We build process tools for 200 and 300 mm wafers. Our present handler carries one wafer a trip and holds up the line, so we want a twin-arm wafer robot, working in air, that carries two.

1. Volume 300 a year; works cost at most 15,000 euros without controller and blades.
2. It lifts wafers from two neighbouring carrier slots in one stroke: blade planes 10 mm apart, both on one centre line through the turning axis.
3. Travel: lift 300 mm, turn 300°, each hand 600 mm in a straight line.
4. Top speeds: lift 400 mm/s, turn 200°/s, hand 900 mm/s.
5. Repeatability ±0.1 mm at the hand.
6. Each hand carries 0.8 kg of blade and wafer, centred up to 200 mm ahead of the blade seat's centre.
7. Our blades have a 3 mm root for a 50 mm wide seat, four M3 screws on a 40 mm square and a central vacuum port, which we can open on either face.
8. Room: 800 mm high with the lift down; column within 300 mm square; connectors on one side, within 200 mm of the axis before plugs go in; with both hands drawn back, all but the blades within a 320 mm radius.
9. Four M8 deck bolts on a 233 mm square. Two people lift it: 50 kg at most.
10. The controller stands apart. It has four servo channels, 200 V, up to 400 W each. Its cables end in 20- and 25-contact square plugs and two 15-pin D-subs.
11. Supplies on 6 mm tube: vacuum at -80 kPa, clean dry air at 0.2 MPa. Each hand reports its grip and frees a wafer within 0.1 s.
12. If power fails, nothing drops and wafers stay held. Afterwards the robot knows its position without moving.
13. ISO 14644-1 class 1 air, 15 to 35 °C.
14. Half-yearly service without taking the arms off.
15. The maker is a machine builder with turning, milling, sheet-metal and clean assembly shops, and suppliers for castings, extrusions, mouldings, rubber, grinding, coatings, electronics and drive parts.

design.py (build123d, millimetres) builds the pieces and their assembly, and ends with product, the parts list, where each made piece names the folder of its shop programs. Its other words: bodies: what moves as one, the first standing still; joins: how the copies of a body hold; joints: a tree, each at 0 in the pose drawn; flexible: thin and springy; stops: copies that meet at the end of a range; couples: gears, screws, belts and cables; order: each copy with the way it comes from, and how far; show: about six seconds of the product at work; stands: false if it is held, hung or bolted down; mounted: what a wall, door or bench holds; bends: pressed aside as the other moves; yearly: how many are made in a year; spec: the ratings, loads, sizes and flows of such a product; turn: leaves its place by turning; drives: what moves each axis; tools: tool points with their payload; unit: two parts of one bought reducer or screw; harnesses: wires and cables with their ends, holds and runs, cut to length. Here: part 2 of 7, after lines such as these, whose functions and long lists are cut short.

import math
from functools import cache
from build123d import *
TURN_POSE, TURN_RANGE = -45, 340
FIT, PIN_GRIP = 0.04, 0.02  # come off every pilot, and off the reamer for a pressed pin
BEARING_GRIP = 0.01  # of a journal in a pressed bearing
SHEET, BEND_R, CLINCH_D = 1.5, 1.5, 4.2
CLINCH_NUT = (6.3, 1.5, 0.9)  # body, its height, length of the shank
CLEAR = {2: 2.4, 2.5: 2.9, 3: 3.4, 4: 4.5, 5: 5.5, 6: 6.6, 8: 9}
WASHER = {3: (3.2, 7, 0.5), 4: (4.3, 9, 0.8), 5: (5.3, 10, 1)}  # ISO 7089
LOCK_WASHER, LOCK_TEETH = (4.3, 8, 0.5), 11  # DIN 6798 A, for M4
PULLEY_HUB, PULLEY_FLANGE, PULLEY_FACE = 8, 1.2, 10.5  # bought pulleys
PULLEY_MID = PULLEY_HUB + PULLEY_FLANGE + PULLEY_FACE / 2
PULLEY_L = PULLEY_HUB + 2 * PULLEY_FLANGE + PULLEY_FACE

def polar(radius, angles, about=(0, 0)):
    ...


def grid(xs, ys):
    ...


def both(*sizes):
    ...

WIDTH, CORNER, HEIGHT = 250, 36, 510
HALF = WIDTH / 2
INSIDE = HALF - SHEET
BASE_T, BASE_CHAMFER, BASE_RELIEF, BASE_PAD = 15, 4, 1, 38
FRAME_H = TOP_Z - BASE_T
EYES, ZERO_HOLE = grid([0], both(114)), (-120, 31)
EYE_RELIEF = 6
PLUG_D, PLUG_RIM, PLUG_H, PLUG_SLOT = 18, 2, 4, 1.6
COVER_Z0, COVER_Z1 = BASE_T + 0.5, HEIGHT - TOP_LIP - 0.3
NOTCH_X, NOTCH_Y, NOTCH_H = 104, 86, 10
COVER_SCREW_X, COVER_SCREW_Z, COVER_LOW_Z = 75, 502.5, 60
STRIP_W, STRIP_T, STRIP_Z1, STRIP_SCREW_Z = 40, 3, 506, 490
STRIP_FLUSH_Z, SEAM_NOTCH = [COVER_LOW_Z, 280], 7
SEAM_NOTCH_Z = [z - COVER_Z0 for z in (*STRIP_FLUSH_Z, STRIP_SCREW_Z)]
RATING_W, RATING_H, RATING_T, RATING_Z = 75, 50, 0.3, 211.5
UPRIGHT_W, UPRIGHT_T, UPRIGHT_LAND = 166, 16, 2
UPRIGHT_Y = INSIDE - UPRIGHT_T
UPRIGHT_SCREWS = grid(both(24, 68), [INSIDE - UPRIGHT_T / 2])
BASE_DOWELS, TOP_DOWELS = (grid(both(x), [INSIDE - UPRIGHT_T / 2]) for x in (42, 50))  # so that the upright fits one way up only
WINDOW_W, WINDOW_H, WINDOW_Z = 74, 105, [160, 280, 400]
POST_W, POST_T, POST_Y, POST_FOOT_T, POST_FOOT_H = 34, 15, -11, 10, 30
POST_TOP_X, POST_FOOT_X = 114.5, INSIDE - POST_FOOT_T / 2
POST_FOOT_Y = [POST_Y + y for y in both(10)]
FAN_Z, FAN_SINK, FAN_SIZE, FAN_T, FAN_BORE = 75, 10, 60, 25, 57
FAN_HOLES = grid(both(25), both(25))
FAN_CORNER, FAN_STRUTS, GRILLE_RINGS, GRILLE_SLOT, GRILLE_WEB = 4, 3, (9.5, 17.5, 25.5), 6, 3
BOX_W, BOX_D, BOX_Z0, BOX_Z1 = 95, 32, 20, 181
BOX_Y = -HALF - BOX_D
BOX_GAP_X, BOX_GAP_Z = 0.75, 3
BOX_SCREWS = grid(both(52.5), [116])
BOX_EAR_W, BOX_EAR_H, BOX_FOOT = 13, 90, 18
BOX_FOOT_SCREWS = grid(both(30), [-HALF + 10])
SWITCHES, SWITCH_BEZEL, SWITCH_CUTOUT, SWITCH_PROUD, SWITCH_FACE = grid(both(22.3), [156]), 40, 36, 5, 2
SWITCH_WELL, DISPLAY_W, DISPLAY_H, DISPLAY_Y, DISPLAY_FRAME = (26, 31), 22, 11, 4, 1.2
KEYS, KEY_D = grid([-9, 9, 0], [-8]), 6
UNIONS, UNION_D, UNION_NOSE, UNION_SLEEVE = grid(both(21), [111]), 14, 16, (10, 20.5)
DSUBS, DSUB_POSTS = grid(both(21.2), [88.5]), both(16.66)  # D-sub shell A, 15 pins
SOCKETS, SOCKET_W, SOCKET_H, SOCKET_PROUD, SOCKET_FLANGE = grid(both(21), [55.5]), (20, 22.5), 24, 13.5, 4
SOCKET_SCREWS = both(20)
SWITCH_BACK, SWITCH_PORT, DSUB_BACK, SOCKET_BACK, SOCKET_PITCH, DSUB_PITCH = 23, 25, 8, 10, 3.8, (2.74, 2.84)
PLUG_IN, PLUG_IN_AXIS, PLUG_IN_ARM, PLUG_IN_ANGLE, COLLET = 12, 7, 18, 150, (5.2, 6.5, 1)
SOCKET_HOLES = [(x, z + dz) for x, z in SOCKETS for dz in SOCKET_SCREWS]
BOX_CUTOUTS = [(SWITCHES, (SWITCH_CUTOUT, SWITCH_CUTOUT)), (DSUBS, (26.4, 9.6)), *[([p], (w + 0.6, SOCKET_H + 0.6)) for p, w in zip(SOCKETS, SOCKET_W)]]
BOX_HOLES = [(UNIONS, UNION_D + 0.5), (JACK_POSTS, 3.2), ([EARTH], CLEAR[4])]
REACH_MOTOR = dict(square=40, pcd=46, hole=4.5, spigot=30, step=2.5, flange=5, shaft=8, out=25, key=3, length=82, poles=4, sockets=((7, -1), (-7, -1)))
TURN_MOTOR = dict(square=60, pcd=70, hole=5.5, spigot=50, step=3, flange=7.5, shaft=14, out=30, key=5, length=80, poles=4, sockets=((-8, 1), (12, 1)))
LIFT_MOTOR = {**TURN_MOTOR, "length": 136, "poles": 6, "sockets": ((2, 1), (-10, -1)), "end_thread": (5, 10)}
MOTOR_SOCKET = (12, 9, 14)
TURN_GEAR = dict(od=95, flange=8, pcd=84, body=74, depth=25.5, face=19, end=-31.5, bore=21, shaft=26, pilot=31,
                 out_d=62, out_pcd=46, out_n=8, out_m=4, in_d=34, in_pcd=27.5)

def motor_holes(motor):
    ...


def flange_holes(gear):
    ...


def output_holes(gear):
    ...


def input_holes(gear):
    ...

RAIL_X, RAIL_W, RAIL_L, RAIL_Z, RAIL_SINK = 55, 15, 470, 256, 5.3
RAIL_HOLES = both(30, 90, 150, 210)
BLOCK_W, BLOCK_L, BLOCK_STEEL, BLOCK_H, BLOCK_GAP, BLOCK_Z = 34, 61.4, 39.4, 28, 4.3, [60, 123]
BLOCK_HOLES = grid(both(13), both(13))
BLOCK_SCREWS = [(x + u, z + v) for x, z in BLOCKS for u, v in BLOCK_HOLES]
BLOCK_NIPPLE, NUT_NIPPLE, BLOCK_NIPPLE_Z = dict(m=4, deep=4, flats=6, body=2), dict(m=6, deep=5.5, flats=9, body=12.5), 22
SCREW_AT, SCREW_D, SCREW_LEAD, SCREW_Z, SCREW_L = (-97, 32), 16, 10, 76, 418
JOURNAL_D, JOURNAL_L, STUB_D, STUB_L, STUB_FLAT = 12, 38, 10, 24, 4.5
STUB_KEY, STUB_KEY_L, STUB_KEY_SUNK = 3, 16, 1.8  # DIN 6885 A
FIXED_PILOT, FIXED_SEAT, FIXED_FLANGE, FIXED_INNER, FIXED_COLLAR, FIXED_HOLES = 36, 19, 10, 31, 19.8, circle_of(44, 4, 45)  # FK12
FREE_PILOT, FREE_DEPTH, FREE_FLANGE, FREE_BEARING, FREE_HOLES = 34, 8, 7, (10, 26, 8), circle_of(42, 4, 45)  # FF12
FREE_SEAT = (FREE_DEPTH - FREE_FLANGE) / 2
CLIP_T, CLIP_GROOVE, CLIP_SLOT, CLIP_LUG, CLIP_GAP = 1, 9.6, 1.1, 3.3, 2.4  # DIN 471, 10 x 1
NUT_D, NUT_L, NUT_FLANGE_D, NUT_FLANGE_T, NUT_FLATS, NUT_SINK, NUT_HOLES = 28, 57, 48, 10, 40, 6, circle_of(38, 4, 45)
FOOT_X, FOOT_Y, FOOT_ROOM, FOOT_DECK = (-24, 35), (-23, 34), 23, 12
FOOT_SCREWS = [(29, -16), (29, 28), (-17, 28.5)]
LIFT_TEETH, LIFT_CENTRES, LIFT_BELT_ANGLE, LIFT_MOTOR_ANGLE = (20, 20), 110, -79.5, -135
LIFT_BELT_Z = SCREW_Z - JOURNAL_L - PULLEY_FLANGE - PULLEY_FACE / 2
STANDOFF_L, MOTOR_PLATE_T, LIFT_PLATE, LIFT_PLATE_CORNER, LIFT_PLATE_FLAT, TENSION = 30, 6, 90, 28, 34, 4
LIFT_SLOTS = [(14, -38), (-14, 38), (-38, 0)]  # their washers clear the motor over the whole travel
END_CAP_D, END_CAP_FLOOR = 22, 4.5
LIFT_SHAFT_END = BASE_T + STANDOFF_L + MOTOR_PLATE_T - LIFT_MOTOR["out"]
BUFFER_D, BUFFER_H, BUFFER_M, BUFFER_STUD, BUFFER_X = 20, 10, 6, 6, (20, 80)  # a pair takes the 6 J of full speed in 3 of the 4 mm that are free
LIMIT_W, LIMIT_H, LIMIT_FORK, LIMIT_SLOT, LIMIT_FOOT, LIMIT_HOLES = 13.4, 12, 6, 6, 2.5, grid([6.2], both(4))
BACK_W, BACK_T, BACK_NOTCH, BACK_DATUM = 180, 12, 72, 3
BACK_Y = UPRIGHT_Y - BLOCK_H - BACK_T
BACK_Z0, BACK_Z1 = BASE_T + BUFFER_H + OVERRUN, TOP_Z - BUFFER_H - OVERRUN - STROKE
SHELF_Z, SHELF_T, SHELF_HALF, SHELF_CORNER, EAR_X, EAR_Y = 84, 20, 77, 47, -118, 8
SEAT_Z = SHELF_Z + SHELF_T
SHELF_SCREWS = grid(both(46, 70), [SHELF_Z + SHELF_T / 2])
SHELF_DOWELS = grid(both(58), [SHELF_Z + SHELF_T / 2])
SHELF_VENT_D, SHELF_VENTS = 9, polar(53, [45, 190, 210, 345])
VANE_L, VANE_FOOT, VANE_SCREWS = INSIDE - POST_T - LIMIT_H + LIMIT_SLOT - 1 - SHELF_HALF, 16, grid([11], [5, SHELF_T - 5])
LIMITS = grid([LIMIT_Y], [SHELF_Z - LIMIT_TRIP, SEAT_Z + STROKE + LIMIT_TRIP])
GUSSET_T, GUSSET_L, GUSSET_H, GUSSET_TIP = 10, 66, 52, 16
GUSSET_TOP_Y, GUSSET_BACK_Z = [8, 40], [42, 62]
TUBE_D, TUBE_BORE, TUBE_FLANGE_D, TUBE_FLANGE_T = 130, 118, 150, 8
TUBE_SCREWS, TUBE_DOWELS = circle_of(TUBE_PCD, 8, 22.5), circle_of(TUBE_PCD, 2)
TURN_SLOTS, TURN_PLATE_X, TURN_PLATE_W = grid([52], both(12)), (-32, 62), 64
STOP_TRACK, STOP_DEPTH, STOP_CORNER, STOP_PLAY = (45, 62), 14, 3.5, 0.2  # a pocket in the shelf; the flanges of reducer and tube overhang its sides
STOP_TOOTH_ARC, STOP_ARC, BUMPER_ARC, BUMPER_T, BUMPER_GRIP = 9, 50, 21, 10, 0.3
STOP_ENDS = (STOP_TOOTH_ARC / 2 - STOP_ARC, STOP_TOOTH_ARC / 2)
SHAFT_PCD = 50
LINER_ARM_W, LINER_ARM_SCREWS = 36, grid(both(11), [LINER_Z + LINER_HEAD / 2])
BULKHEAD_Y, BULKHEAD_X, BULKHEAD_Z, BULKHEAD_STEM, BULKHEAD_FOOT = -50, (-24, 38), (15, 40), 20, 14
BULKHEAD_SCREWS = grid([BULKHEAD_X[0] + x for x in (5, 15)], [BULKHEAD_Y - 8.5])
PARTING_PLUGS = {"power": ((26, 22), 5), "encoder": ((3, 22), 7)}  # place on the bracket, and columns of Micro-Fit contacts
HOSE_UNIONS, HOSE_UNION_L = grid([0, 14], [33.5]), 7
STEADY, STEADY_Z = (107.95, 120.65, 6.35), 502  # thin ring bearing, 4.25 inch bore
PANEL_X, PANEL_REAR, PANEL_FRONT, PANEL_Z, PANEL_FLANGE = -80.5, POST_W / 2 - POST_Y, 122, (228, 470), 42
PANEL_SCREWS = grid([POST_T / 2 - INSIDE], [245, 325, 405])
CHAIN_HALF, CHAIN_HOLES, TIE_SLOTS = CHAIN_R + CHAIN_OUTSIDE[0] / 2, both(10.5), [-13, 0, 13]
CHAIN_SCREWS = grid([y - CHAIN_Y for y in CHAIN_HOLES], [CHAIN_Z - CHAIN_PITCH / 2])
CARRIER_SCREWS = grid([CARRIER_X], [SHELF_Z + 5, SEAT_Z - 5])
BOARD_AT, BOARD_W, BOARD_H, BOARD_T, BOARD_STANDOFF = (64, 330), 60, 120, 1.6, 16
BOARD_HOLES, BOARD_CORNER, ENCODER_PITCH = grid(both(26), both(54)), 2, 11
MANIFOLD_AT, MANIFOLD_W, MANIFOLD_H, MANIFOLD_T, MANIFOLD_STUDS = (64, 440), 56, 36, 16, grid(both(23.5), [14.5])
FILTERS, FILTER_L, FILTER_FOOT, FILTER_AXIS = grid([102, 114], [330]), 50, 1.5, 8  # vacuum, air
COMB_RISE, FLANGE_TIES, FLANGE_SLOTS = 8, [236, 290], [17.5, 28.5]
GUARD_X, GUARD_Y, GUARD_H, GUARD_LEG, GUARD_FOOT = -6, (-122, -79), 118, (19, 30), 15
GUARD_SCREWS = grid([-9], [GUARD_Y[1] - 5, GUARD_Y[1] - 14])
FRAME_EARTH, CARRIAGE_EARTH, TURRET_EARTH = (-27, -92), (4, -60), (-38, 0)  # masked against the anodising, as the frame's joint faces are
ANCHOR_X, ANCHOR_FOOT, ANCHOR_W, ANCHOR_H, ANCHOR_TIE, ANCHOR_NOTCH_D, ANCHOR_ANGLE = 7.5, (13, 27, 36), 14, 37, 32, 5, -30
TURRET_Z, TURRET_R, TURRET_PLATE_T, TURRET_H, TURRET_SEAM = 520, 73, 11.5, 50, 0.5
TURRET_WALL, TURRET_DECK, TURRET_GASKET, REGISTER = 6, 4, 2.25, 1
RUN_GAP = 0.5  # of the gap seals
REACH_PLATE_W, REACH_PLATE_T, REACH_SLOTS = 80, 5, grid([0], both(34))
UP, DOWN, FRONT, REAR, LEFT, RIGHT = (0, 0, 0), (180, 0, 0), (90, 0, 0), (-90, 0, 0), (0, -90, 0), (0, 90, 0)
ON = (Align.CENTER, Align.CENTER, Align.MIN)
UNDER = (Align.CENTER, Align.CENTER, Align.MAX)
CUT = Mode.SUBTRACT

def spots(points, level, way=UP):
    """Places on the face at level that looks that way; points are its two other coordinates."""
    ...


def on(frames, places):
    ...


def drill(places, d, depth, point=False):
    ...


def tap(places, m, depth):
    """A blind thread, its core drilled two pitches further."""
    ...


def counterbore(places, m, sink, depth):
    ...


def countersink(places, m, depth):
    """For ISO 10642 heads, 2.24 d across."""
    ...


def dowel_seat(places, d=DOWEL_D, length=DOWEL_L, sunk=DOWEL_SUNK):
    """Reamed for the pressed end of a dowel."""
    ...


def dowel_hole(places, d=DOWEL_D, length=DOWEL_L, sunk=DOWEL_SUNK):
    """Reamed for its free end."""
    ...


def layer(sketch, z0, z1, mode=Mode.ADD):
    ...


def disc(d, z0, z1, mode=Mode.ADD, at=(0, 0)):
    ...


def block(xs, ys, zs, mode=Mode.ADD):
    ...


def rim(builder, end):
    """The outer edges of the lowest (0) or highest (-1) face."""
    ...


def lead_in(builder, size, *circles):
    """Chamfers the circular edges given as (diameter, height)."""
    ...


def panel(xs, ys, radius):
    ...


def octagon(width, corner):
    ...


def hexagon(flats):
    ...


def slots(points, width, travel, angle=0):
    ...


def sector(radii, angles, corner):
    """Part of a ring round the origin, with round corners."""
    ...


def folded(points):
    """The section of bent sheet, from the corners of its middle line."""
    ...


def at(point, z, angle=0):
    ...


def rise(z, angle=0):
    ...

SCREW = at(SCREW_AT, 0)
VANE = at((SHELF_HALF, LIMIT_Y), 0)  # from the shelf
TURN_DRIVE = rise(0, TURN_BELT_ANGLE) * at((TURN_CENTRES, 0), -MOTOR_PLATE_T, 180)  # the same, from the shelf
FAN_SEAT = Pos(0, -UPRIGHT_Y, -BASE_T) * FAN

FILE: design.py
def make_upright():
    """The rails' seat is y = 0; the land between them is their datum edge."""
    ends, foot, head = ([(x, y - UPRIGHT_Y) for x, y in points] for points in (UPRIGHT_SCREWS, BASE_DOWELS, TOP_DOWELS))
    with BuildPart() as upright:
        block(both(UPRIGHT_W / 2), (0, UPRIGHT_T), (0, FRAME_H))
        block(both(RAIL_X - RAIL_W / 2), (-UPRIGHT_LAND, 0), (0, FRAME_H))
        with BuildSketch(Plane.XZ):
            with Locations(*grid([0], WINDOW_Z)):
                RectangleRounded(WINDOW_W, WINDOW_H, 12)
        extrude(amount=UPRIGHT_T, both=True, mode=CUT)
        tap(spots(grid(both(RAIL_X), [RAIL_Z - BASE_T + z for z in RAIL_HOLES]), 0, FRONT), 4, 9)
        tap(spots(ends, 0, DOWN), 6, 15)
        tap(spots(ends, FRAME_H), 5, 12)
        dowel_hole(spots(foot, 0, DOWN))
        dowel_seat(spots(head, FRAME_H))
        tap(spots(grid(both(COVER_SCREW_X), [COVER_LOW_Z - BASE_T]), UPRIGHT_T, REAR), 3, 8)
        drill(spots([(0, EYES[1][1] - UPRIGHT_Y)], FRAME_H), CLEAR[8], EYE_RELIEF, point=True)  # a DIN 580 eyebolt's shank passes the top plate
        # the fan blows out through the rear cover, more than the 24 m3/h that the sinking tube displaces
        extrude(FAN_SEAT * fan_outline(RUN_GAP), FAN_SINK + UPRIGHT_LAND, mode=CUT)
        drill([FAN_SEAT], FAN_BORE, UPRIGHT_T)
        drill(on([FAN_SEAT], spots(FAN_HOLES, 0)), 4, UPRIGHT_T)
    return upright.part


def side_post():
    """Its outer face is x = 0; the foot is thinned where the lift belt passes."""
    ys = (POST_Y - POST_W / 2, POST_Y + POST_W / 2)
    with BuildPart() as post:
        block((-POST_T, 0), ys, (0, FRAME_H))
        block((-POST_T, -POST_FOOT_T), ys, (0, POST_FOOT_H), CUT)
        tap(spots(grid([POST_FOOT_X - INSIDE], POST_FOOT_Y), 0, DOWN), 5, 14)
        tap(spots([(POST_TOP_X - INSIDE, 0)], FRAME_H), 4, 10)
        tap(spots([(0, STRIP_SCREW_Z - BASE_T)], 0, RIGHT), 5, 6.8)  # its core runs out into the top screw's hole; the screws stay apart
        tap(spots([(0, z - BASE_T) for z in STRIP_FLUSH_Z], 0, RIGHT), 4, 7)
    return post.part


def make_right_post():
    with BuildPart() as post:
        add(side_post())
        tap(on(spots([(y, z - BASE_T) for y, z in LIMITS], -POST_T, LEFT), spots(LIMIT_HOLES, 0)), 3, 7)
    return post.part


def make_left_post():
    with BuildPart() as post:
        add(side_post())
        mirror(about=Plane.YZ, mode=Mode.REPLACE)
        tap(spots([(x + INSIDE, z - BASE_T) for x, z in PANEL_SCREWS], -PANEL_REAR, FRONT), 4, 10)
    return post.part


COVER_MID, COVER_FLAT = HALF - SHEET / 2, HALF - CORNER - SHEET / 2 * math.tan(math.radians(22.5))
COVER_RIGHT = [(COVER_FLAT, -COVER_MID), (COVER_MID, -COVER_FLAT), (COVER_MID, -0.5)]
COVER_LINE = [(-x, y) for x, y in reversed(COVER_RIGHT)] + COVER_RIGHT
COVER_WINDOW = (BOX_W + 2 * BOX_GAP_X, BOX_Z1 + BOX_GAP_Z - COVER_Z0)
FRONT_COVER_SCREWS = grid(both(COVER_SCREW_X), [COVER_SCREW_Z]) + BOX_SCREWS
REAR_COVER_SCREWS = grid(both(COVER_SCREW_X), [COVER_LOW_Z, COVER_SCREW_Z])


def cover(screws, window):
    """Half of the column's skin: a face, two corner facets notched over the anchors, and two half sides that reach down to the base."""
    notch_y = NOTCH_X - COVER_FLAT - COVER_MID
    with BuildPart() as skin:
        layer(folded(COVER_LINE), NOTCH_H, COVER_Z1 - COVER_Z0)
        layer(folded([(-NOTCH_X, notch_y), *COVER_LINE[2:4], (NOTCH_X, notch_y)]), 0, NOTCH_H)
        for side in (-1, 1):
            block(sorted((side * INSIDE, side * HALF)), (-NOTCH_Y, COVER_RIGHT[-1][1]), (0, NOTCH_H))
        if window:
            block(both(COVER_WINDOW[0] / 2), (-HALF, 0), (0, COVER_WINDOW[1]), CUT)
        drill(spots([(x, z - COVER_Z0) for x, z in screws], -HALF, FRONT), CLEAR[3], SHEET)
        drill(spots(grid([0], SEAM_NOTCH_Z), HALF, RIGHT), SEAM_NOTCH, WIDTH)  # round the strips' screws
    return skin.part


def make_front_cover():
    return cover(FRONT_COVER_SCREWS, window=True)


def grille():
    """Keeps fingers from the fan's blades; its spokes lie behind the fan's struts."""
    with BuildSketch() as shape:
        for radius in GRILLE_RINGS:
            spoke = math.degrees((GRILLE_SLOT + GRILLE_WEB) / radius)
            with BuildLine(mode=Mode.PRIVATE):
                arc = CenterArc((0, 0), radius, spoke / 2, 360 / FAN_STRUTS - spoke)
            with Locations((0, FAN_Z - COVER_Z0)):
                with PolarLocations(0, FAN_STRUTS, 90):
                    SlotArc(arc, GRILLE_SLOT)
    return shape.sketch


def make_rear_cover():
    with BuildPart() as skin:
        add(cover(REAR_COVER_SCREWS, window=False))
        extrude(Plane.XZ.offset(INSIDE) * grille(), SHEET, dir=(0, -1, 0), mode=CUT)
    return skin.part


STRIP_SCREW, STRIP_FLUSH_SCREWS = (spots([(0, z - COVER_Z0) for z in heights], STRIP_T, RIGHT) for heights in ([STRIP_SCREW_Z], STRIP_FLUSH_Z))


def make_seam_strip():
    """Clamps the edges of both covers to a side post. Its inner face is x = 0."""
    with BuildPart() as strip:
        block((0, STRIP_T), both(STRIP_W / 2), (0, STRIP_Z1 - COVER_Z0))
        drill(STRIP_SCREW, CLEAR[5], STRIP_T)
        countersink(STRIP_FLUSH_SCREWS, 4, STRIP_T)
    return strip.part


def make_rating_plate():
    with BuildPart() as plate:
        layer(panel(both(RATING_W / 2), both(RATING_H / 2), 1), 0, RATING_T)
    return plate.part


def make_plug():
    with BuildPart() as plug:
        with BuildSketch(Plane.XZ):
            with BuildLine():
                Polyline((0, PLUG_H), (0, 0), (PLUG_D / 2, 0), (PLUG_D / 2, PLUG_RIM))
                TangentArc((0, PLUG_H), (PLUG_D / 2, PLUG_RIM), tangent=(1, 0))
            make_face()
        revolve(axis=Axis.Z)
        disc(8, -8, 0)
        with Locations(rise(PLUG_H)):
            Box(PLUG_D, PLUG_SLOT, PLUG_SLOT, align=UNDER, mode=CUT)
    return plug.part


def fan_outline(play=0):
    return panel(both(FAN_SIZE / 2 + play), both(FAN_SIZE / 2 + play), FAN_CORNER + play)


def make_fan_frame():
    with BuildPart() as frame:
        layer(fan_outline(), 0, FAN_T)
        disc(FAN_BORE, 0, FAN_T, CUT)
        disc(31, 0, 3)
        with PolarLocations(22, FAN_STRUTS, 90):
            Box(15, 3, 3, align=ON)
        disc(8, 3, 18)
        drill(spots(FAN_HOLES, FAN_T), 4.3, FAN_T)
    return frame.part


def make_fan_rotor():
    with BuildPart() as rotor:
        disc(31, 4, FAN_T - 1)
        with Locations((0, 0, 14)):
            with PolarLocations(20, 7):
                Box(13.6, 1, 19, rotation=(35, 0, 0))
        disc(8.1, 4, 18, CUT)
    return rotor.part


# ================================================================ utility box
BOX_H, BOX_SIDE, BOX_EAR_Y, BOX_EAR_Z = BOX_Z1 - BOX_Z0, BOX_D + SHEET - BEND_R, BOX_D + 1.5 * SHEET, BOX_SCREWS[0][1] - BOX_Z0
BOX_RELIEF, BOX_SEAM = 0.5, 0.3  # past the bends; between the flanges, which are left unwelded


def make_utility_box():
    """Its face is y = 0 and its underside z = 0. Clinch nuts in its ears take the front cover's screws."""
    half, mid, bend = BOX_W / 2, SHEET / 2, BEND_R + SHEET

    def face(points, level=0):
        return spots([(x, z - BOX_Z0) for x, z in points], level, FRONT)

    with BuildPart() as box:
        extrude(Plane.YZ * folded([(BOX_SIDE, BOX_H - mid), (mid, BOX_H - mid), (mid, mid), (BOX_D + BOX_FOOT, mid)]), half - bend, both=True)
        block(both(half), (bend + BOX_RELIEF, BOX_SIDE), (BOX_H - SHEET, BOX_H))
        layer(folded([(mid - half, BOX_SIDE), (mid - half, mid), (half - mid, mid), (half - mid, BOX_SIDE)]), bend, BOX_H - bend)
        for side in (-1, 1):
            block(sorted((side * half, side * (half - SHEET))), (bend + BOX_RELIEF, BOX_SIDE), (0, BOX_H - SHEET - BOX_SEAM))
            layer(folded([(side * (half - mid), BOX_D / 2), (side * (half - mid), BOX_EAR_Y), (side * (half + BOX_EAR_W), BOX_EAR_Y)]),
                  BOX_EAR_Z - BOX_EAR_H / 2, BOX_EAR_Z + BOX_EAR_H / 2)
        for points, size in BOX_CUTOUTS:
            with Locations(*face(points)):
                Box(*size, SHEET, align=UNDER, mode=CUT)
        for points, d in BOX_HOLES:
            drill(face(points), d, SHEET)
        drill(face(SOCKET_HOLES) + face(BOX_SCREWS, BOX_D + SHEET), CLINCH_D, SHEET)
        drill(spots([(x, y - BOX_Y) for x, y in BOX_FOOT_SCREWS], SHEET), CLEAR[4], SHEET)
    return box.part


def make_box_spacer():
    with BuildPart() as spacer:
        layer(panel(both(40), both(7), 2), 0, BOX_Z0 - BASE_T)
        drill(spots([(x, 0) for x, _ in BOX_FOOT_SCREWS], 0, DOWN), CLEAR[4], BOX_Z0 - BASE_T)
    return spacer.part


# Panel parts: the panel's outer face is z = 0, and +y is up.
def make_pressure_switch():
    with BuildPart() as switch:
        layer(panel(both(SWITCH_BEZEL / 2), both(SWITCH_BEZEL / 2), 1), 0, SWITCH_PROUD)
        chamfer(rim(switch, -1), 0.6)
        for level, side in zip((SWITCH_FACE, SWITCH_PROUD), SWITCH_WELL):
            with BuildSketch(Plane.XY.offset(level)):
                Rectangle(side, side)
        loft(mode=CUT)
        with BuildSketch(Plane.XY.offset(SWITCH_FACE)):
            with Locations((0, DISPLAY_Y)):
                RectangleRounded(DISPLAY_W + 2 * DISPLAY_FRAME, DISPLAY_H + 2 * DISPLAY_FRAME, DISPLAY_FRAME)
        extrude(amount=-0.4, mode=CUT)
        with Locations(*grid(both(10), both(SWITCH_BEZEL / 2))):
            Box(4, 2, 2.5, align=ON, mode=CUT)
        Box(SWITCH_CUTOUT - 0.4, SWITCH_CUTOUT - 0.4, 10, align=UNDER)
        Box(30, 30, SWITCH_BACK, align=UNDER)
        layer(hexagon(10), -SWITCH_PORT, -SWITCH_BACK)
        drill(spots([(0, 0)], -SWITCH_PORT, DOWN), 5, 6)
        with Locations((0, DISPLAY_Y, SWITCH_FACE)):
            Box(DISPLAY_W, DISPLAY_H, 1, align=UNDER, mode=CUT)
        drill(spots(KEYS, SWITCH_FACE), KEY_D + 0.1, 1)
        drill(spots(KEYS, SWITCH_FACE - 1), KEY_D + 1.6, 1)
    return switch.part


def make_switch_display():
    with BuildPart() as display:
        Box(DISPLAY_W, DISPLAY_H, 0.8, align=ON)
    return display.part


def make_switch_key():
    with BuildPart() as key:
        disc(KEY_D, 0, 3)
        fillet(rim(key, -1), 1)
        disc(KEY_D + 1.5, -1, 0)
    return key.part


def make_switch_clip():
    with BuildPart() as clip:
        Box(SWITCH_BEZEL, SWITCH_BEZEL, 8, align=UNDER)
        Box(SWITCH_CUTOUT - 0.4, SWITCH_CUTOUT - 0.4, 8, align=UNDER, mode=CUT)
    return clip.part


def make_union():
    with BuildPart() as union:
        disc(UNION_D, -SHEET, 11)
        disc(12.5, -UNION_NOSE - SHEET, UNION_NOSE)
        layer(hexagon(17), -SHEET - 4, -SHEET)
        disc(4, -UNION_NOSE - SHEET, UNION_NOSE, CUT)
        drill(spots([(0, 0)], UNION_NOSE) + spots([(0, 0)], -UNION_NOSE - SHEET, DOWN), 6, PLUG_IN)
        disc(10, UNION_SLEEVE[0], UNION_NOSE, CUT)
        add(rise(PLUG_IN / 2 - UNION_NOSE - SHEET) * make_sleeve(*COLLET))
    return union.part


def make_union_sleeve():
    with BuildPart() as sleeve:
        disc(10, *UNION_SLEEVE)
        disc(8, *UNION_SLEEVE, CUT)
        disc(9, UNION_SLEEVE[0], UNION_NOSE, CUT)
    return sleeve.part


def make_union_release_ring():
    mouth = UNION_SLEEVE[1] + 2.5
    with BuildPart() as ring:
        disc(12, UNION_SLEEVE[1], mouth)
        fillet(rim(ring, -1), 0.8)
        disc(7.9, UNION_NOSE, mouth)
        disc(8.9, UNION_NOSE - 1.5, UNION_NOSE)
        disc(6, 0, mouth, CUT)
        lead_in(ring, 0.5, (6, mouth))
    return ring.part


PLUG_IN_MOUTH = spots([(0, PLUG_IN_AXIS)], PLUG_IN_ARM, RIGHT)


def make_plug_in_elbow():
    """Its stem points to -z."""
    with BuildPart() as elbow:
        disc(6, -PLUG_IN, PLUG_IN_AXIS)
        with Locations(*PLUG_IN_MOUTH):
            Cylinder(5.2, PLUG_IN_ARM + 4, align=UNDER)
        add(rise(-PLUG_IN / 2 - COLLET[2]) * make_sleeve(*COLLET), mode=CUT)
        disc(4, -PLUG_IN, PLUG_IN_AXIS, CUT)
        drill(PLUG_IN_MOUTH, 4.5, PLUG_IN_ARM + 2.5)
        drill(PLUG_IN_MOUTH, 6, PLUG_IN)
    return elbow.part


def make_sleeve(bore, outer, length, edge=0):
    with BuildPart() as sleeve:
        disc(outer, 0, length)
        disc(bore, 0, length, CUT)
        if edge:
            chamfer(sleeve.edges().filter_by(GeomType.CIRCLE), edge)
    return sleeve.part


def dsub_outline(inset):
    with BuildSketch() as shape:
        Trapezoid(26.6 - 2 * inset, 9 - 2 * inset, 80, rotation=180)
        fillet(shape.vertices(), 2.6 - inset)
    return shape.sketch


def make_dsub_shell():
    with BuildPart() as shell:
        layer(panel(both(19.6), both(6.25), 1), -SHEET - 1, -SHEET)
        layer(dsub_outline(0), -DSUB_BACK, 5)
        layer(dsub_outline(0.5), -DSUB_BACK, 5, CUT)
        for x in DSUB_POSTS:
            disc(5.5, -SHEET - 5, -SHEET, at=(x, 0))
        drill(spots(grid(DSUB_POSTS, [0]), -SHEET), 3, 5)
    return shell.part


def make_dsub_insert():
    with BuildPart() as insert:
        layer(dsub_outline(0.5), -DSUB_BACK, -1)
        for count, y in zip((7, 8), both(DSUB_PITCH[1] / 2)):
            with Locations((0, y, -1)):
                with GridLocations(DSUB_PITCH[0], 0, count, 1):
                    Cylinder(0.5, 5, align=ON)
    return insert.part


def make_standoff(m, flats, length, stud):
    with BuildPart() as post:
        layer(hexagon(flats), 0, length)
        disc(m, -stud, 0)
        drill(spots([(0, 0)], length), m, min(length - 1.5, 10))
    return post.part


def socket_outline(width, inset):
    with BuildSketch() as shape:
        RectangleRounded(width - 2 * inset, SOCKET_H - 2 * inset, 2 - inset)
        with Locations((0, SOCKET_H / 2)):
            Rectangle(10 - 2 * inset, 6 - 2 * inset)
    return shape.sketch


def socket_tail(width, inset):
    return panel(both(width / 2 - inset), both(SOCKET_H / 2 - inset), 2 - inset)

def socket_contacts(columns):
    """Row by row from the top."""
    return [(SOCKET_PITCH * (column - (columns - 1) / 2), 0.5 + SOCKET_PITCH * (2 - row)) for row in range(5) for column in range(columns)]


def make_socket_shell(width):
    waist, tip = width / 2 + 1.5, SOCKET_SCREWS[1] + 4
    with BuildPart() as shell:
        with BuildSketch() as flange:
            Polygon((waist, -17), (waist, 17), (2.5, tip), (-2.5, tip), (-waist, 17), (-waist, -17), (-2.5, -tip), (2.5, -tip), align=None)
            fillet(flange.vertices(), 2)
        extrude(amount=SOCKET_FLANGE)
        layer(socket_outline(width, 0), 0, SOCKET_PROUD)
        layer(socket_tail(width, 0), -SOCKET_BACK, 0)
        layer(socket_tail(width, 0.8), -SOCKET_BACK, 0, CUT)
        layer(socket_outline(width, 0.8), 0, SOCKET_PROUD, CUT)
        block(both(1.5), (-SOCKET_H / 2, 3 - SOCKET_H / 2), (SOCKET_PROUD - 1.5, SOCKET_PROUD))
        drill(spots(grid([0], SOCKET_SCREWS), SOCKET_FLANGE), CLEAR[2.5], SOCKET_FLANGE)
    return shell.part


def make_socket_insert(width, columns):
    with BuildPart() as insert:
        layer(socket_outline(width, 0.8), 0, SOCKET_PROUD - 1.5)
        layer(socket_tail(width, 0.8), -SOCKET_BACK, 0)
        with Locations(*spots(socket_contacts(columns), SOCKET_PROUD - 1.5)):
            Box(2.4, 2.4, 6, align=UNDER, mode=CUT)
    return insert.part


# ================================================================ bought drive parts
def motor_sockets(motor):
    """The mouths of the power socket (Micro-Fit) and the encoder socket (JST PHD)."""
    _, proud, long = MOTOR_SOCKET
    return [Location((x, (motor["square"] + proud) / 2, z + way * long / 2), UP if way > 0 else DOWN)
            for (x, way), z in zip(motor["sockets"], (-0.55 * motor["length"], long - motor["length"]))]


def make_motor_case(motor):
    square, length, encoder = motor["square"], motor["length"], motor["square"] - 4
    with BuildPart() as case:
        layer(octagon(square, 0.08 * square), 0.3 * encoder - length, 0)
        Box(encoder, encoder, length, align=UNDER)
        drill(spots(motor_holes(motor), -motor["flange"]), 2 * motor["hole"], length)
        drill(spots(motor_holes(motor), 0), motor["hole"], motor["flange"])
        disc(motor["spigot"], 0, motor["step"])
        for mouth, cavity in zip(motor_sockets(motor), ((1.5 * motor["poles"] + 1.1, 7.1, 6), (10, 5.2, 4.5))):
            with Locations(mouth):
                Box(*MOTOR_SOCKET, align=UNDER)
                Box(*cavity, align=UNDER, mode=CUT)
        disc(motor["shaft"] + 0.2, -0.8 * length, motor["step"], CUT)
    return case.part


def make_motor_shaft(motor):
    d, out, key = motor["shaft"], motor["out"], motor["key"]
    with BuildPart() as shaft:
        disc(d, -0.75 * motor["length"], out)
        chamfer(rim(shaft, -1), 0.04 * d)
        block(both(key / 2), (0, d / 2 + 0.4 * key), (0.28 * out, 0.88 * out))
        if "end_thread" in motor:
            drill([rise(out)], *motor["end_thread"])
    return shaft.part


def make_reducer_housing(gear):
    with BuildPart() as case:
        disc(gear["body"], -gear["depth"], gear["face"] - 1)
        chamfer(case.edges().filter_by(GeomType.CIRCLE), 0.8)
        disc(gear["od"], 0, gear["flange"])
        drill(spots(flange_holes(gear), gear["flange"]), 3.5, gear["flange"])
        disc(gear["out_d"] + 0.9, 2, gear["face"], CUT)
        disc(gear["shaft"] + 0.9, -gear["depth"], 2, CUT)
    return case.part


def make_reducer_output(gear):
    with BuildPart() as output:
        disc(gear["out_d"], 2.3, gear["face"])
        chamfer(output.edges().filter_by(GeomType.CIRCLE), 0.5)
        drill(spots(output_holes(gear), gear["face"]), gear["out_m"], 1.5 * gear["out_m"])
        disc(gear["pilot"], gear["face"] - REGISTER, gear["face"], CUT)
        disc(gear["shaft"] + 0.9, 0, gear["face"], CUT)
    return output.part


def make_reducer_input(gear):
    with BuildPart() as shaft:
        disc(gear["shaft"], gear["end"], gear["face"] + 1)
        disc(gear["in_d"], gear["end"], -gear["depth"] - 0.4)
        drill(spots(input_holes(gear), gear["end"], DOWN), 3, 4.5)
        disc(gear["bore"], gear["end"], gear["face"] + 1, CUT)
    return shaft.part


def rail_section(play):
    with BuildSketch(Plane.XZ) as shape:
        Rectangle(RAIL_W + 2 * play, RAIL_W + play, align=(Align.CENTER, Align.MIN))
        with Locations(*grid(both(RAIL_W / 2 + 0.5), [9])):
            Circle(2.5 - play, mode=CUT)
    return shape.sketch


def make_rail():
    with BuildPart() as rail:
        extrude(rail_section(0), RAIL_L / 2, both=True)
        counterbore(spots(grid([0], RAIL_HOLES), RAIL_W), 4, RAIL_SINK, RAIL_W)
    return rail.part


BLOCK_PORT = Location((0, BLOCK_L / 2, BLOCK_NIPPLE_Z), REAR)
NUT_PORT = Location((0, -NUT_FLANGE_D / 2, NUT_FLANGE_T / 2), FRONT) * rise(0, 90)


def make_grease_nipple(m, deep, flats, body, angle=0):
    """DIN 71412, its head smaller on M4. The thread points to -z, an angled head to +x."""
    head = [(0, 0), (3, 0), (2.45, 1.4), (2.45, 2.8), (3.25, 3.8), (3.25, 4.9), (1.6, 7.5), (1, 7.5), (1, 7), (0, 7)]
    foot = rise(body - flats / 2) * Rot(0, angle, 0) * rise(flats / 2)
    with BuildPart() as nipple:
        disc(m, -deep, 0)
        layer(rise(0, 30) * hexagon(flats), 0, body)
        with BuildSketch(Plane(foot * Rot(*FRONT))):
            Polygon(*[(r * m / 6, z * m / 6) for r, z in head], align=None)
        revolve(axis=foot.z_axis)
        disc(m / 2.4, -deep, foot.position.Z, CUT)
    return nipple.part


def make_guide_block():
    with BuildPart() as slider:
        block(both(BLOCK_W / 2), both(BLOCK_STEEL / 2), (BLOCK_GAP, BLOCK_H))
        block(both(BLOCK_W / 2 - 0.5), both(BLOCK_L / 2), (BLOCK_GAP, BLOCK_H - 1))
        extrude(rail_section(0.05), BLOCK_L / 2, both=True, mode=CUT)
        drill(spots(BLOCK_HOLES, BLOCK_H), 4, 5)
        drill([BLOCK_PORT], BLOCK_NIPPLE["m"], BLOCK_NIPPLE["deep"] + 2)
    return slider.part


KEY_SEAT = Location((0, STUB_D / 2 - STUB_KEY_SUNK, -JOURNAL_L - PULLEY_L / 2), REAR)


def make_screw_key():
    with BuildPart() as key:
        layer(slots([(0, 0)], STUB_KEY, STUB_KEY_L - STUB_KEY, 90), 0, STUB_KEY)
    return key.part


def make_ball_screw():
    """A key takes the pulley's torque, a circlip its weight; its set screw takes up the play."""
    end = -JOURNAL_L - STUB_L
    with BuildPart() as screw:
        disc(SCREW_D, 0, SCREW_L)
        disc(JOURNAL_D, -JOURNAL_L, 0)
        disc(STUB_D, end, SCREW_L + 11)
        lead_in(screw, 0.5, (STUB_D, end), (STUB_D, SCREW_L + 11))
        disc(STUB_D + BEARING_GRIP, SCREW_L, SCREW_L + FREE_BEARING[2])
        block((STUB_FLAT, STUB_D), both(STUB_D), (1 - JOURNAL_L - PULLEY_L, PULLEY_HUB - JOURNAL_L - PULLEY_L), CUT)
        add(KEY_SEAT * make_screw_key(), mode=CUT)
        for z in (SCREW_L + FREE_BEARING[2], -JOURNAL_L - PULLEY_L - CLIP_SLOT):
            add(rise(z) * make_sleeve(CLIP_GROOVE, SCREW_D, CLIP_SLOT), mode=CUT)
    return screw.part


def make_circlip():
    inner = CLIP_GROOVE / 2
    with BuildPart() as clip:
        with BuildSketch():
            with Locations((0, 0.4)):
                Circle(inner + 1.4)
            Rectangle(CLIP_GAP + 6, inner + CLIP_LUG, align=(Align.CENTER, Align.MAX))
            Circle(inner + CLIP_LUG, mode=Mode.INTERSECT)
            Circle(inner, mode=CUT)
            Rectangle(CLIP_GAP, CLIP_GROOVE, align=(Align.CENTER, Align.MAX), mode=CUT)
            with Locations(*polar(inner + 1.8, [-114, -66])):
                Circle(0.75, mode=CUT)
        extrude(amount=CLIP_T)
    return clip.part


def make_ball_nut():
    with BuildPart() as nut:
        disc(NUT_FLANGE_D, 0, NUT_FLANGE_T)
        Box(NUT_FLATS, NUT_FLANGE_D, NUT_FLANGE_T, align=ON, mode=Mode.INTERSECT)
        disc(NUT_D, 0, NUT_L)
        chamfer(rim(nut, -1), 0.8)
        drill(spots(NUT_HOLES, NUT_FLANGE_T), CLEAR[5], NUT_FLANGE_T)
        disc(SCREW_D + 0.4, 0, NUT_L, CUT)
        drill([NUT_PORT], NUT_NIPPLE["m"], NUT_NIPPLE["deep"] + 2)
        drill([NUT_PORT], 3, NUT_FLANGE_D / 2)
    return nut.part


def make_fixed_support():
    """The screw's shoulder lies on z = 0."""
    with BuildPart() as housing:
        disc(54, -FIXED_SEAT - FIXED_FLANGE, -FIXED_SEAT)
        Box(44, 44, FIXED_INNER, align=UNDER, mode=Mode.INTERSECT)
        drill(spots(FIXED_HOLES, -FIXED_SEAT), CLEAR[4], FIXED_FLANGE)
        disc(FIXED_PILOT, -FIXED_SEAT, -2)
        disc(FIXED_COLLAR + 0.1, -FIXED_INNER, 0, CUT)
    return housing.part


def make_fixed_support_inner():
    with BuildPart() as rings:
        disc(FIXED_COLLAR, -FIXED_INNER, 0)
        disc(JOURNAL_D, -FIXED_INNER, 0, CUT)
    return rings.part


def make_free_support():
    """About its middle, the pilot toward -z."""
    with BuildPart() as housing:
        disc(52, FREE_SEAT, FREE_SEAT + FREE_FLANGE)
        Box(42, 42, FREE_SEAT + FREE_FLANGE, align=ON, mode=Mode.INTERSECT)
        drill(spots(FREE_HOLES, FREE_SEAT, DOWN), CLEAR[4], FREE_FLANGE)
        disc(FREE_PILOT, FREE_SEAT - FREE_DEPTH, FREE_SEAT)
        Cylinder(FREE_BEARING[1] / 2 + 0.03, FREE_DEPTH + FREE_FLANGE, mode=CUT)
    return housing.part


def make_free_support_bearing():
    bore, outer, width = FREE_BEARING
    with BuildPart() as bearing:
        Cylinder(outer / 2, width)
        chamfer(bearing.edges(), 0.4)
        with Locations(*[rise(z) for z in both(width / 2)]):  # the shields
            Torus((outer + bore) / 4, 0.08 * (outer - bore), mode=CUT)
        Cylinder(bore / 2, width, mode=CUT)
    return bearing.part


def make_buffer():
    with BuildPart() as buffer:
        disc(BUFFER_D, 0, BUFFER_H)
        fillet(rim(buffer, -1), 1)
        disc(BUFFER_M, -BUFFER_STUD, 0)
    return buffer.part


def make_limit_sensor():
    """Stands on z = 0; the vane passes along x, and the lead leaves at -x."""
    with BuildPart() as sensor:
        Box(LIMIT_FORK, LIMIT_W, LIMIT_H, align=ON)
        block((0, 1.5 * LIMIT_FORK), both(LIMIT_W / 2), (0, LIMIT_FOOT))
        block(both(LIMIT_FORK), both(LIMIT_SLOT / 2), (LIMIT_H - LIMIT_SLOT, LIMIT_H), CUT)
        drill(spots(LIMIT_HOLES, LIMIT_FOOT), 3.2, LIMIT_FOOT)
    return sensor.part


def make_inner_ring(bearing):
    bore, outer, width = bearing
    return make_sleeve(bore, bore + 0.32 * (outer - bore), width)


def make_outer_ring(bearing):
    """With its balls and shields."""
    bore, outer, width = bearing
    return make_sleeve(bore + 0.32 * (outer - bore) + 0.5, outer, width, 0.2)


def ball_row(bearing, play=0):
    bore, outer, width = bearing
    ball = (outer - bore) / 4 + play
    return rise(width / 2) * make_o_ring((bore + outer) / 2 - ball, ball)


def make_grooved_ring(bearing):
    with BuildPart() as ring:
        add(make_inner_ring(bearing))
        add(ball_row(bearing, 2 * FIT), mode=CUT)
    return ring.part


def make_floating_ring(bearing):
    """An outer ring with no shoulder beside it; the balls hold it to the inner ring."""
    with BuildPart() as ring:
        add(make_outer_ring(bearing))
        add(ball_row(bearing))
    return ring.part


def make_fastener(name):
    """ISO 4762, 10642 and 4026 screws, ISO 7089 washers, ISO 4032 nuts, ISO 2338 pins, clinch nuts, studs and standoffs."""
    standard, size = name.split()
    m, length = [float(n) for n in (size.lstrip("M") + "x0").split("x")[:2]]
    with BuildPart() as part:
        if standard == "ISO7089":
            add(make_sleeve(*WASHER[m]))
        elif standard == "ISO4032":
            add(make_nut(m, *{3: (5.5, 2.4), 4: (7, 3.2), 5: (8, 4.7)}[m]))
        elif standard == "CLINCH":
            body, high, shank = CLINCH_NUT
            disc(body, 0, high)
            disc(CLINCH_D, -shank, 0)
            disc(m, -shank, high, CUT)
        elif standard == "STANDOFF":
            add(make_sleeve(m, CLINCH_D, length))
        elif standard == "STUD":
            disc(m, 0, length)
            chamfer(rim(part, -1), 0.12 * m)
        elif standard == "ISO2338":
            disc(m, 0, length)
            chamfer(part.edges().filter_by(GeomType.CIRCLE), 0.1 * m)
        else:
            disc(m, -length, 0)
            chamfer(rim(part, 0), 0.1 * m)
        if standard == "ISO4762":
            head, key = {2: (3.8, 1.5), 2.5: (4.5, 2), 3: (5.5, 2.5), 4: (7, 3), 5: (8.5, 4), 6: (10, 5)}[m]
            disc(head, 0, m)
            chamfer(rim(part, -1), 0.1 * m)
            layer(hexagon(key), 0.45 * m, m, CUT)
        if standard == "ISO10642":
            Cone(m / 2, 1.12 * m, 0.62 * m, align=UNDER)
            layer(hexagon({2: 1.3, 2.5: 1.5, 3: 2, 4: 2.5, 5: 3}[m]), -0.44 * m, 0, CUT)
        if standard == "ISO4026":
            layer(hexagon(m / 2), -1.5, 0, CUT)
    return part.part


def make_lock_washer():
    bore, outer, thickness = LOCK_WASHER
    with BuildPart() as washer:
        add(make_sleeve(*LOCK_WASHER))
        with PolarLocations(outer / 2, LOCK_TEETH):
            Box((outer - bore) / 2, thickness, thickness, align=ON, mode=CUT)
    return washer.part


def make_nut(m, flats, height):
    with BuildPart() as nut:
        disc(flats / math.cos(math.radians(30)), 0, height)
        chamfer(nut.edges().filter_by(GeomType.CIRCLE), 0.06 * flats)
        layer(hexagon(flats), 0, height, Mode.INTERSECT)
        disc(m, 0, height, CUT)
    return nut.part


# ================================================================ lift and carriage
def make_screw_foot():
    """Carries the fixed support under its deck; open toward the belt and the side."""
    seat = SCREW_Z - FIXED_SEAT - BASE_T
    with BuildPart() as foot:
        layer(panel(FOOT_X, FOOT_Y, 2), 0, seat + FOOT_DECK)
        layer(panel((2 * FOOT_X[0], FOOT_ROOM), (2 * FOOT_Y[0], FOOT_ROOM), 8), 0, seat, CUT)
        disc(FIXED_PILOT + FIT, seat, seat + FOOT_DECK, CUT)
        lead_in(foot, 0.5, (FIXED_PILOT + FIT, seat))
        drill(spots(FIXED_HOLES, seat, DOWN), 4, FOOT_DECK)
        tap(spots(FOOT_SCREWS, 0, DOWN), 5, 14)
    return foot.part


def motor_plate(outline, thickness, motor, m, slotted):
    with BuildPart() as plate:
        layer(outline, 0, thickness)
        disc(motor["spigot"] + FIT, 0, thickness, CUT)
        drill(spots(motor_holes(motor), thickness), m, thickness)
        layer(slotted, 0, thickness, CUT)
    return plate.part


def make_lift_motor_plate():
    """Cut back toward the corner of the cover."""
    with BuildSketch() as outline:
        add(octagon(LIFT_PLATE, LIFT_PLATE_CORNER))
        split(bisect_by=Plane.YZ.offset(LIFT_PLATE_FLAT), keep=Keep.BOTTOM)
    return motor_plate(outline.sketch, MOTOR_PLATE_T, LIFT_MOTOR, 5, slots(LIFT_SLOTS, CLEAR[4], TENSION, LIFT_BELT_ANGLE - LIFT_MOTOR_ANGLE))


def make_pulley_cap():
    """Screwed to the end of the lift motor's shaft, at z = 0. It keeps the pulley on its key, and so the carriage on its brake."""
    high = LIFT_BELT_Z + PULLEY_MID - PULLEY_L - LIFT_SHAFT_END
    with BuildPart() as cap:
        disc(END_CAP_D, -END_CAP_FLOOR, high)
        disc(LIFT_MOTOR["shaft"] + 0.2, 0, high, CUT)
        countersink(spots([(0, 0)], -END_CAP_FLOOR, DOWN), LIFT_MOTOR["end_thread"][0], END_CAP_FLOOR)
        disc(END_CAP_D - 3, high - 1, high, CUT)  # clears the end of the key
    return cap.part


def make_turn_motor_plate():
    return motor_plate(panel(TURN_PLATE_X, both(TURN_PLATE_W / 2), 6), MOTOR_PLATE_T, TURN_MOTOR, 5, slots(TURN_SLOTS, CLEAR[5], TENSION))


def make_reach_motor_plate():
    return motor_plate(panel(both(REACH_MOTOR["square"] / 2 + 1), both(REACH_PLATE_W / 2), 10), REACH_PLATE_T, REACH_MOTOR, 4,
                       slots(REACH_SLOTS, CLEAR[4], TENSION))


def make_carriage_back():
    """Its front face is y = 0; the shelf's tongue lies in the notch. The right rail's blocks are pushed against two datum pads, which set the tube upright."""
    def face(points, level, way):
        return spots([(x, z - BACK_Z0) for x, z in points], level, way)

    with BuildPart() as back:
        block(both(BACK_W / 2), (0, BACK_T), (0, BACK_Z1 - BACK_Z0))
        for z in BLOCK_Z:
            block((RAIL_X + BLOCK_W / 2, BACK_W / 2), (BACK_T, BACK_T + BACK_DATUM), [z - BACK_Z0 + end for end in both(BLOCK_STEEL / 2)])
        extrude(Plane.XZ * panel(both(BACK_NOTCH / 2), (SHELF_Z - BACK_Z0, BACK_Z1), 4), BACK_T, both=True, mode=CUT)
        counterbore(face(BLOCK_SCREWS, 0, FRONT), 4, 4.5, BACK_T)
        counterbore(face(SHELF_SCREWS, BACK_T, REAR), 6, 6.5, BACK_T)
        dowel_hole(face(SHELF_DOWELS, 0, FRONT))
        counterbore(face(grid(both(RAIL_X), GUSSET_BACK_Z), BACK_T, REAR), 5, 5.5, BACK_T)
        counterbore(face(LINER_ARM_SCREWS, BACK_T, REAR), 4, 4.5, BACK_T)
    return back.part


def stop_pocket():
    return sector(STOP_TRACK, [TURN_POSE + 180 + end + pad for end, pad in zip(STOP_ENDS, both(BUMPER_ARC))], STOP_CORNER)


def make_carriage_shelf():
    """Seat of the turn reducer and the lift tube; the ear at -x takes the ball nut from the side."""
    half, flat, tongue = SHELF_HALF, SHELF_HALF - SHELF_CORNER, BACK_NOTCH / 2 - 4
    x, y = SCREW_AT
    with BuildPart() as shelf:
        with BuildSketch() as outline:
            Polygon((-flat, -half), (flat, -half), (half, -flat), (half, BACK_Y), (tongue, BACK_Y), (tongue, BACK_Y + BACK_T),
                    (-tongue, BACK_Y + BACK_T), (-tongue, BACK_Y), (EAR_X, BACK_Y), (EAR_X, EAR_Y), (-half, EAR_Y), (-half, -flat), align=None)
            fillet(outline.vertices(), 3.5)
        extrude(amount=SHELF_T)
        disc(TURN_GEAR["body"] + FIT, 0, SHELF_T, CUT)
        lead_in(shelf, 0.5, (TURN_GEAR["body"] + FIT, SHELF_T))
        layer(slots([(x - NUT_FLATS / 2, y)], SCREW_D + 2, NUT_FLATS), 0, SHELF_T, CUT)
        layer(panel((2 * EAR_X, x + NUT_FLATS / 2 + 1), (y - NUT_D, y + NUT_D), 5), SHELF_T - NUT_SINK, SHELF_T, CUT)
        drill(on([SCREW], spots(NUT_HOLES, SHELF_T)), 5, SHELF_T)
        tap(spots(flange_holes(TURN_GEAR), SHELF_T), 3, 9)
        tap(spots(TUBE_SCREWS, SHELF_T), 4, 10)
        layer(stop_pocket(), SHELF_T - STOP_DEPTH, SHELF_T, CUT)
        tap(spots([CARRIAGE_EARTH, *BULKHEAD_SCREWS], 0, DOWN), 4, 9)
        counterbore(spots(grid(both(RAIL_X), GUSSET_TOP_Y), SHELF_T), 5, 5.5, SHELF_T)
        tap(spots([(x, z - SHELF_Z) for x, z in SHELF_SCREWS], BACK_Y, REAR), 6, 16)
        tap(on([TURN_DRIVE], spots(TURN_SLOTS, MOTOR_PLATE_T, DOWN)), 5, 11)
        tap(spots([(x, z - SHELF_Z) for x, z in CARRIER_SCREWS], -half, FRONT), 4, 11)
        tap(on([VANE], spots(VANE_SCREWS, 0, RIGHT)), 3, 8)
        dowel_seat(spots(TUBE_DOWELS, SHELF_T) + spots([(x, z - SHELF_Z) for x, z in SHELF_DOWELS], BACK_Y, REAR))
        drill(spots(SHELF_VENTS, SHELF_T), SHELF_VENT_D, SHELF_T)  # the fan draws on the tube's gap seal through these
    return shelf.part


VANE_LINE = [(SHEET / 2, VANE_FOOT), (SHEET / 2, 0), (VANE_L, 0)]


def make_limit_vane():
    """Breaks a sensor's beam when the carriage has left its stroke, half way to the buffers."""
    with BuildPart() as vane:
        layer(folded(VANE_LINE), 0, SHELF_T)
        drill(spots(VANE_SCREWS, SHEET, RIGHT), CLEAR[3], SHEET)
    return vane.part


def make_gusset():
    """Its origin is the corner between shelf and back."""
    with BuildPart() as gusset:
        with BuildSketch(Plane.YZ):
            Polygon((0, 0), (-GUSSET_L, 0), (-GUSSET_L, -GUSSET_TIP), (-GUSSET_TIP, -GUSSET_H), (0, -GUSSET_H), align=None)
        extrude(amount=GUSSET_T / 2, both=True)
        tap(spots([(0, y - BACK_Y) for y in GUSSET_TOP_Y], 0) + spots([(0, z - SHELF_Z) for z in GUSSET_BACK_Z], 0, REAR), 5, 12)
    return gusset.part


def make_lift_tube():
    length = TURRET_Z - RUN_GAP - SEAT_Z
    with BuildPart() as tube:
        disc(TUBE_D, 0, length)
        disc(TUBE_FLANGE_D, 0, TUBE_FLANGE_T)
        disc(TUBE_BORE, 0, length, CUT)
        disc(STEADY[1] + FIT, STEADY_Z - SEAT_Z - 1, length, CUT)  # the thin bearing floats here, and lifts out with the drum; the reducer sets the height
        lead_in(tube, 0.5, (STEADY[1] + FIT, length), (TUBE_D, length))
        drill(spots(TUBE_SCREWS, TUBE_FLANGE_T), CLEAR[4], TUBE_FLANGE_T)
        dowel_hole(spots(TUBE_DOWELS, 0, DOWN))
    return tube.part


# ================================================================ service panel and drag chain
PANEL_LINE = [(PANEL_REAR + SHEET / 2, PANEL_FLANGE), (PANEL_REAR + SHEET / 2, -SHEET / 2), (PANEL_FRONT, -SHEET / 2)]
PANEL_HOLES = [(spots(CHAIN_SCREWS, 0), CLEAR[3]), (on([at(BOARD_AT, 0)], spots(BOARD_HOLES, 0)), CLINCH_D),
               (on([at(MANIFOLD_AT, 0)], spots(MANIFOLD_STUDS, 0)) + spots(FILTERS, 0), 3)]
COMB_Z = PANEL_Z[0] + COMB_RISE
PANEL_COMB = grid([BOARD_AT[0] + k * TIE_SLOTS[2] for k in range(-2, 3)], [COMB_Z])
COMB_BARS = [y + TIE_SLOTS[2] / 2 for y, _ in PANEL_COMB[:-1]]
GUARD_COMB = grid([sum(GUARD_Y) / 2 + y for y in TIE_SLOTS], [GUARD_H - COMB_RISE])
GUARD_LINE = [(-GUARD_FOOT, SHEET / 2), (0, SHEET / 2), (0, GUARD_H)]
ANCHOR_LINE = [(ANCHOR_FOOT[1], SHEET / 2), (ANCHOR_X, SHEET / 2), (ANCHOR_X, ANCHOR_H)]
ANCHOR_HOLES, ANCHOR_NOTCHES = polar(SHAFT_PCD / 2, both(ANCHOR_ANGLE)), grid(both(ANCHOR_W / 2), [ANCHOR_TIE])


def tie_slots(points):
    return slots(points, 4, 2, 90)


def make_service_panel():
    """The chain's fixed run lies on its back; board, manifold and filters face the cover."""
    with BuildPart() as sheet:
        extrude(Plane.XZ.offset(-PANEL_Z[0]) * folded(PANEL_LINE), PANEL_Z[1] - PANEL_Z[0], dir=(0, 1, 0))
        drill(spots([(z, PANEL_X - x) for x, z in PANEL_SCREWS], PANEL_REAR, LEFT), CLEAR[4], SHEET)
        for places, d in PANEL_HOLES:
            drill(places, d, SHEET)
        layer(tie_slots(PANEL_COMB), -SHEET, 0, CUT)
        extrude(Plane.ZY.offset(-PANEL_REAR) * tie_slots(grid(FLANGE_SLOTS, FLANGE_TIES)), SHEET, dir=(1, 0, 0), mode=CUT)
    return sheet.part


def make_cable_guard():
    """Keeps the cables that stand still off the chain's moving run, and takes their ties."""
    with BuildPart() as guard:
        extrude(Plane.XZ.offset(-GUARD_Y[1]) * folded(GUARD_LINE), GUARD_LEG[0], dir=(0, -1, 0))
        block(both(SHEET / 2), GUARD_Y, (GUARD_LEG[1], GUARD_H))
        extrude(Plane.YZ * tie_slots(GUARD_COMB), SHEET, both=True, mode=CUT)
        drill(spots(GUARD_SCREWS, SHEET), CLEAR[4], SHEET)
    return guard.part


def make_cable_anchor():
    """Holds the twisting cables on the axis, above the turn shaft."""
    with BuildPart() as anchor:
        extrude(Plane.XZ * folded(ANCHOR_LINE), ANCHOR_W / 2, both=True)
        block(ANCHOR_FOOT[:2], both(ANCHOR_FOOT[2] / 2), (0, SHEET))
        drill(spots(ANCHOR_NOTCHES, ANCHOR_X + SHEET / 2, RIGHT), ANCHOR_NOTCH_D, SHEET)
        drill(spots(ANCHOR_HOLES, SHEET), CLEAR[4], SHEET)
    return anchor.part


BULKHEAD_LINE = [(-BULKHEAD_FOOT, SHELF_Z - SHEET / 2), (0, SHELF_Z - SHEET / 2), (0, BULKHEAD_Z[0])]


def bulkhead_openings():
    with BuildSketch() as shape:
        for place, columns in PARTING_PLUGS.values():
            with Locations(place):
                Rectangle(3 * columns + 1.2, 7.2)
        with Locations(*HOSE_UNIONS):
            Circle(CLEAR[5] / 2)
    return shape.sketch
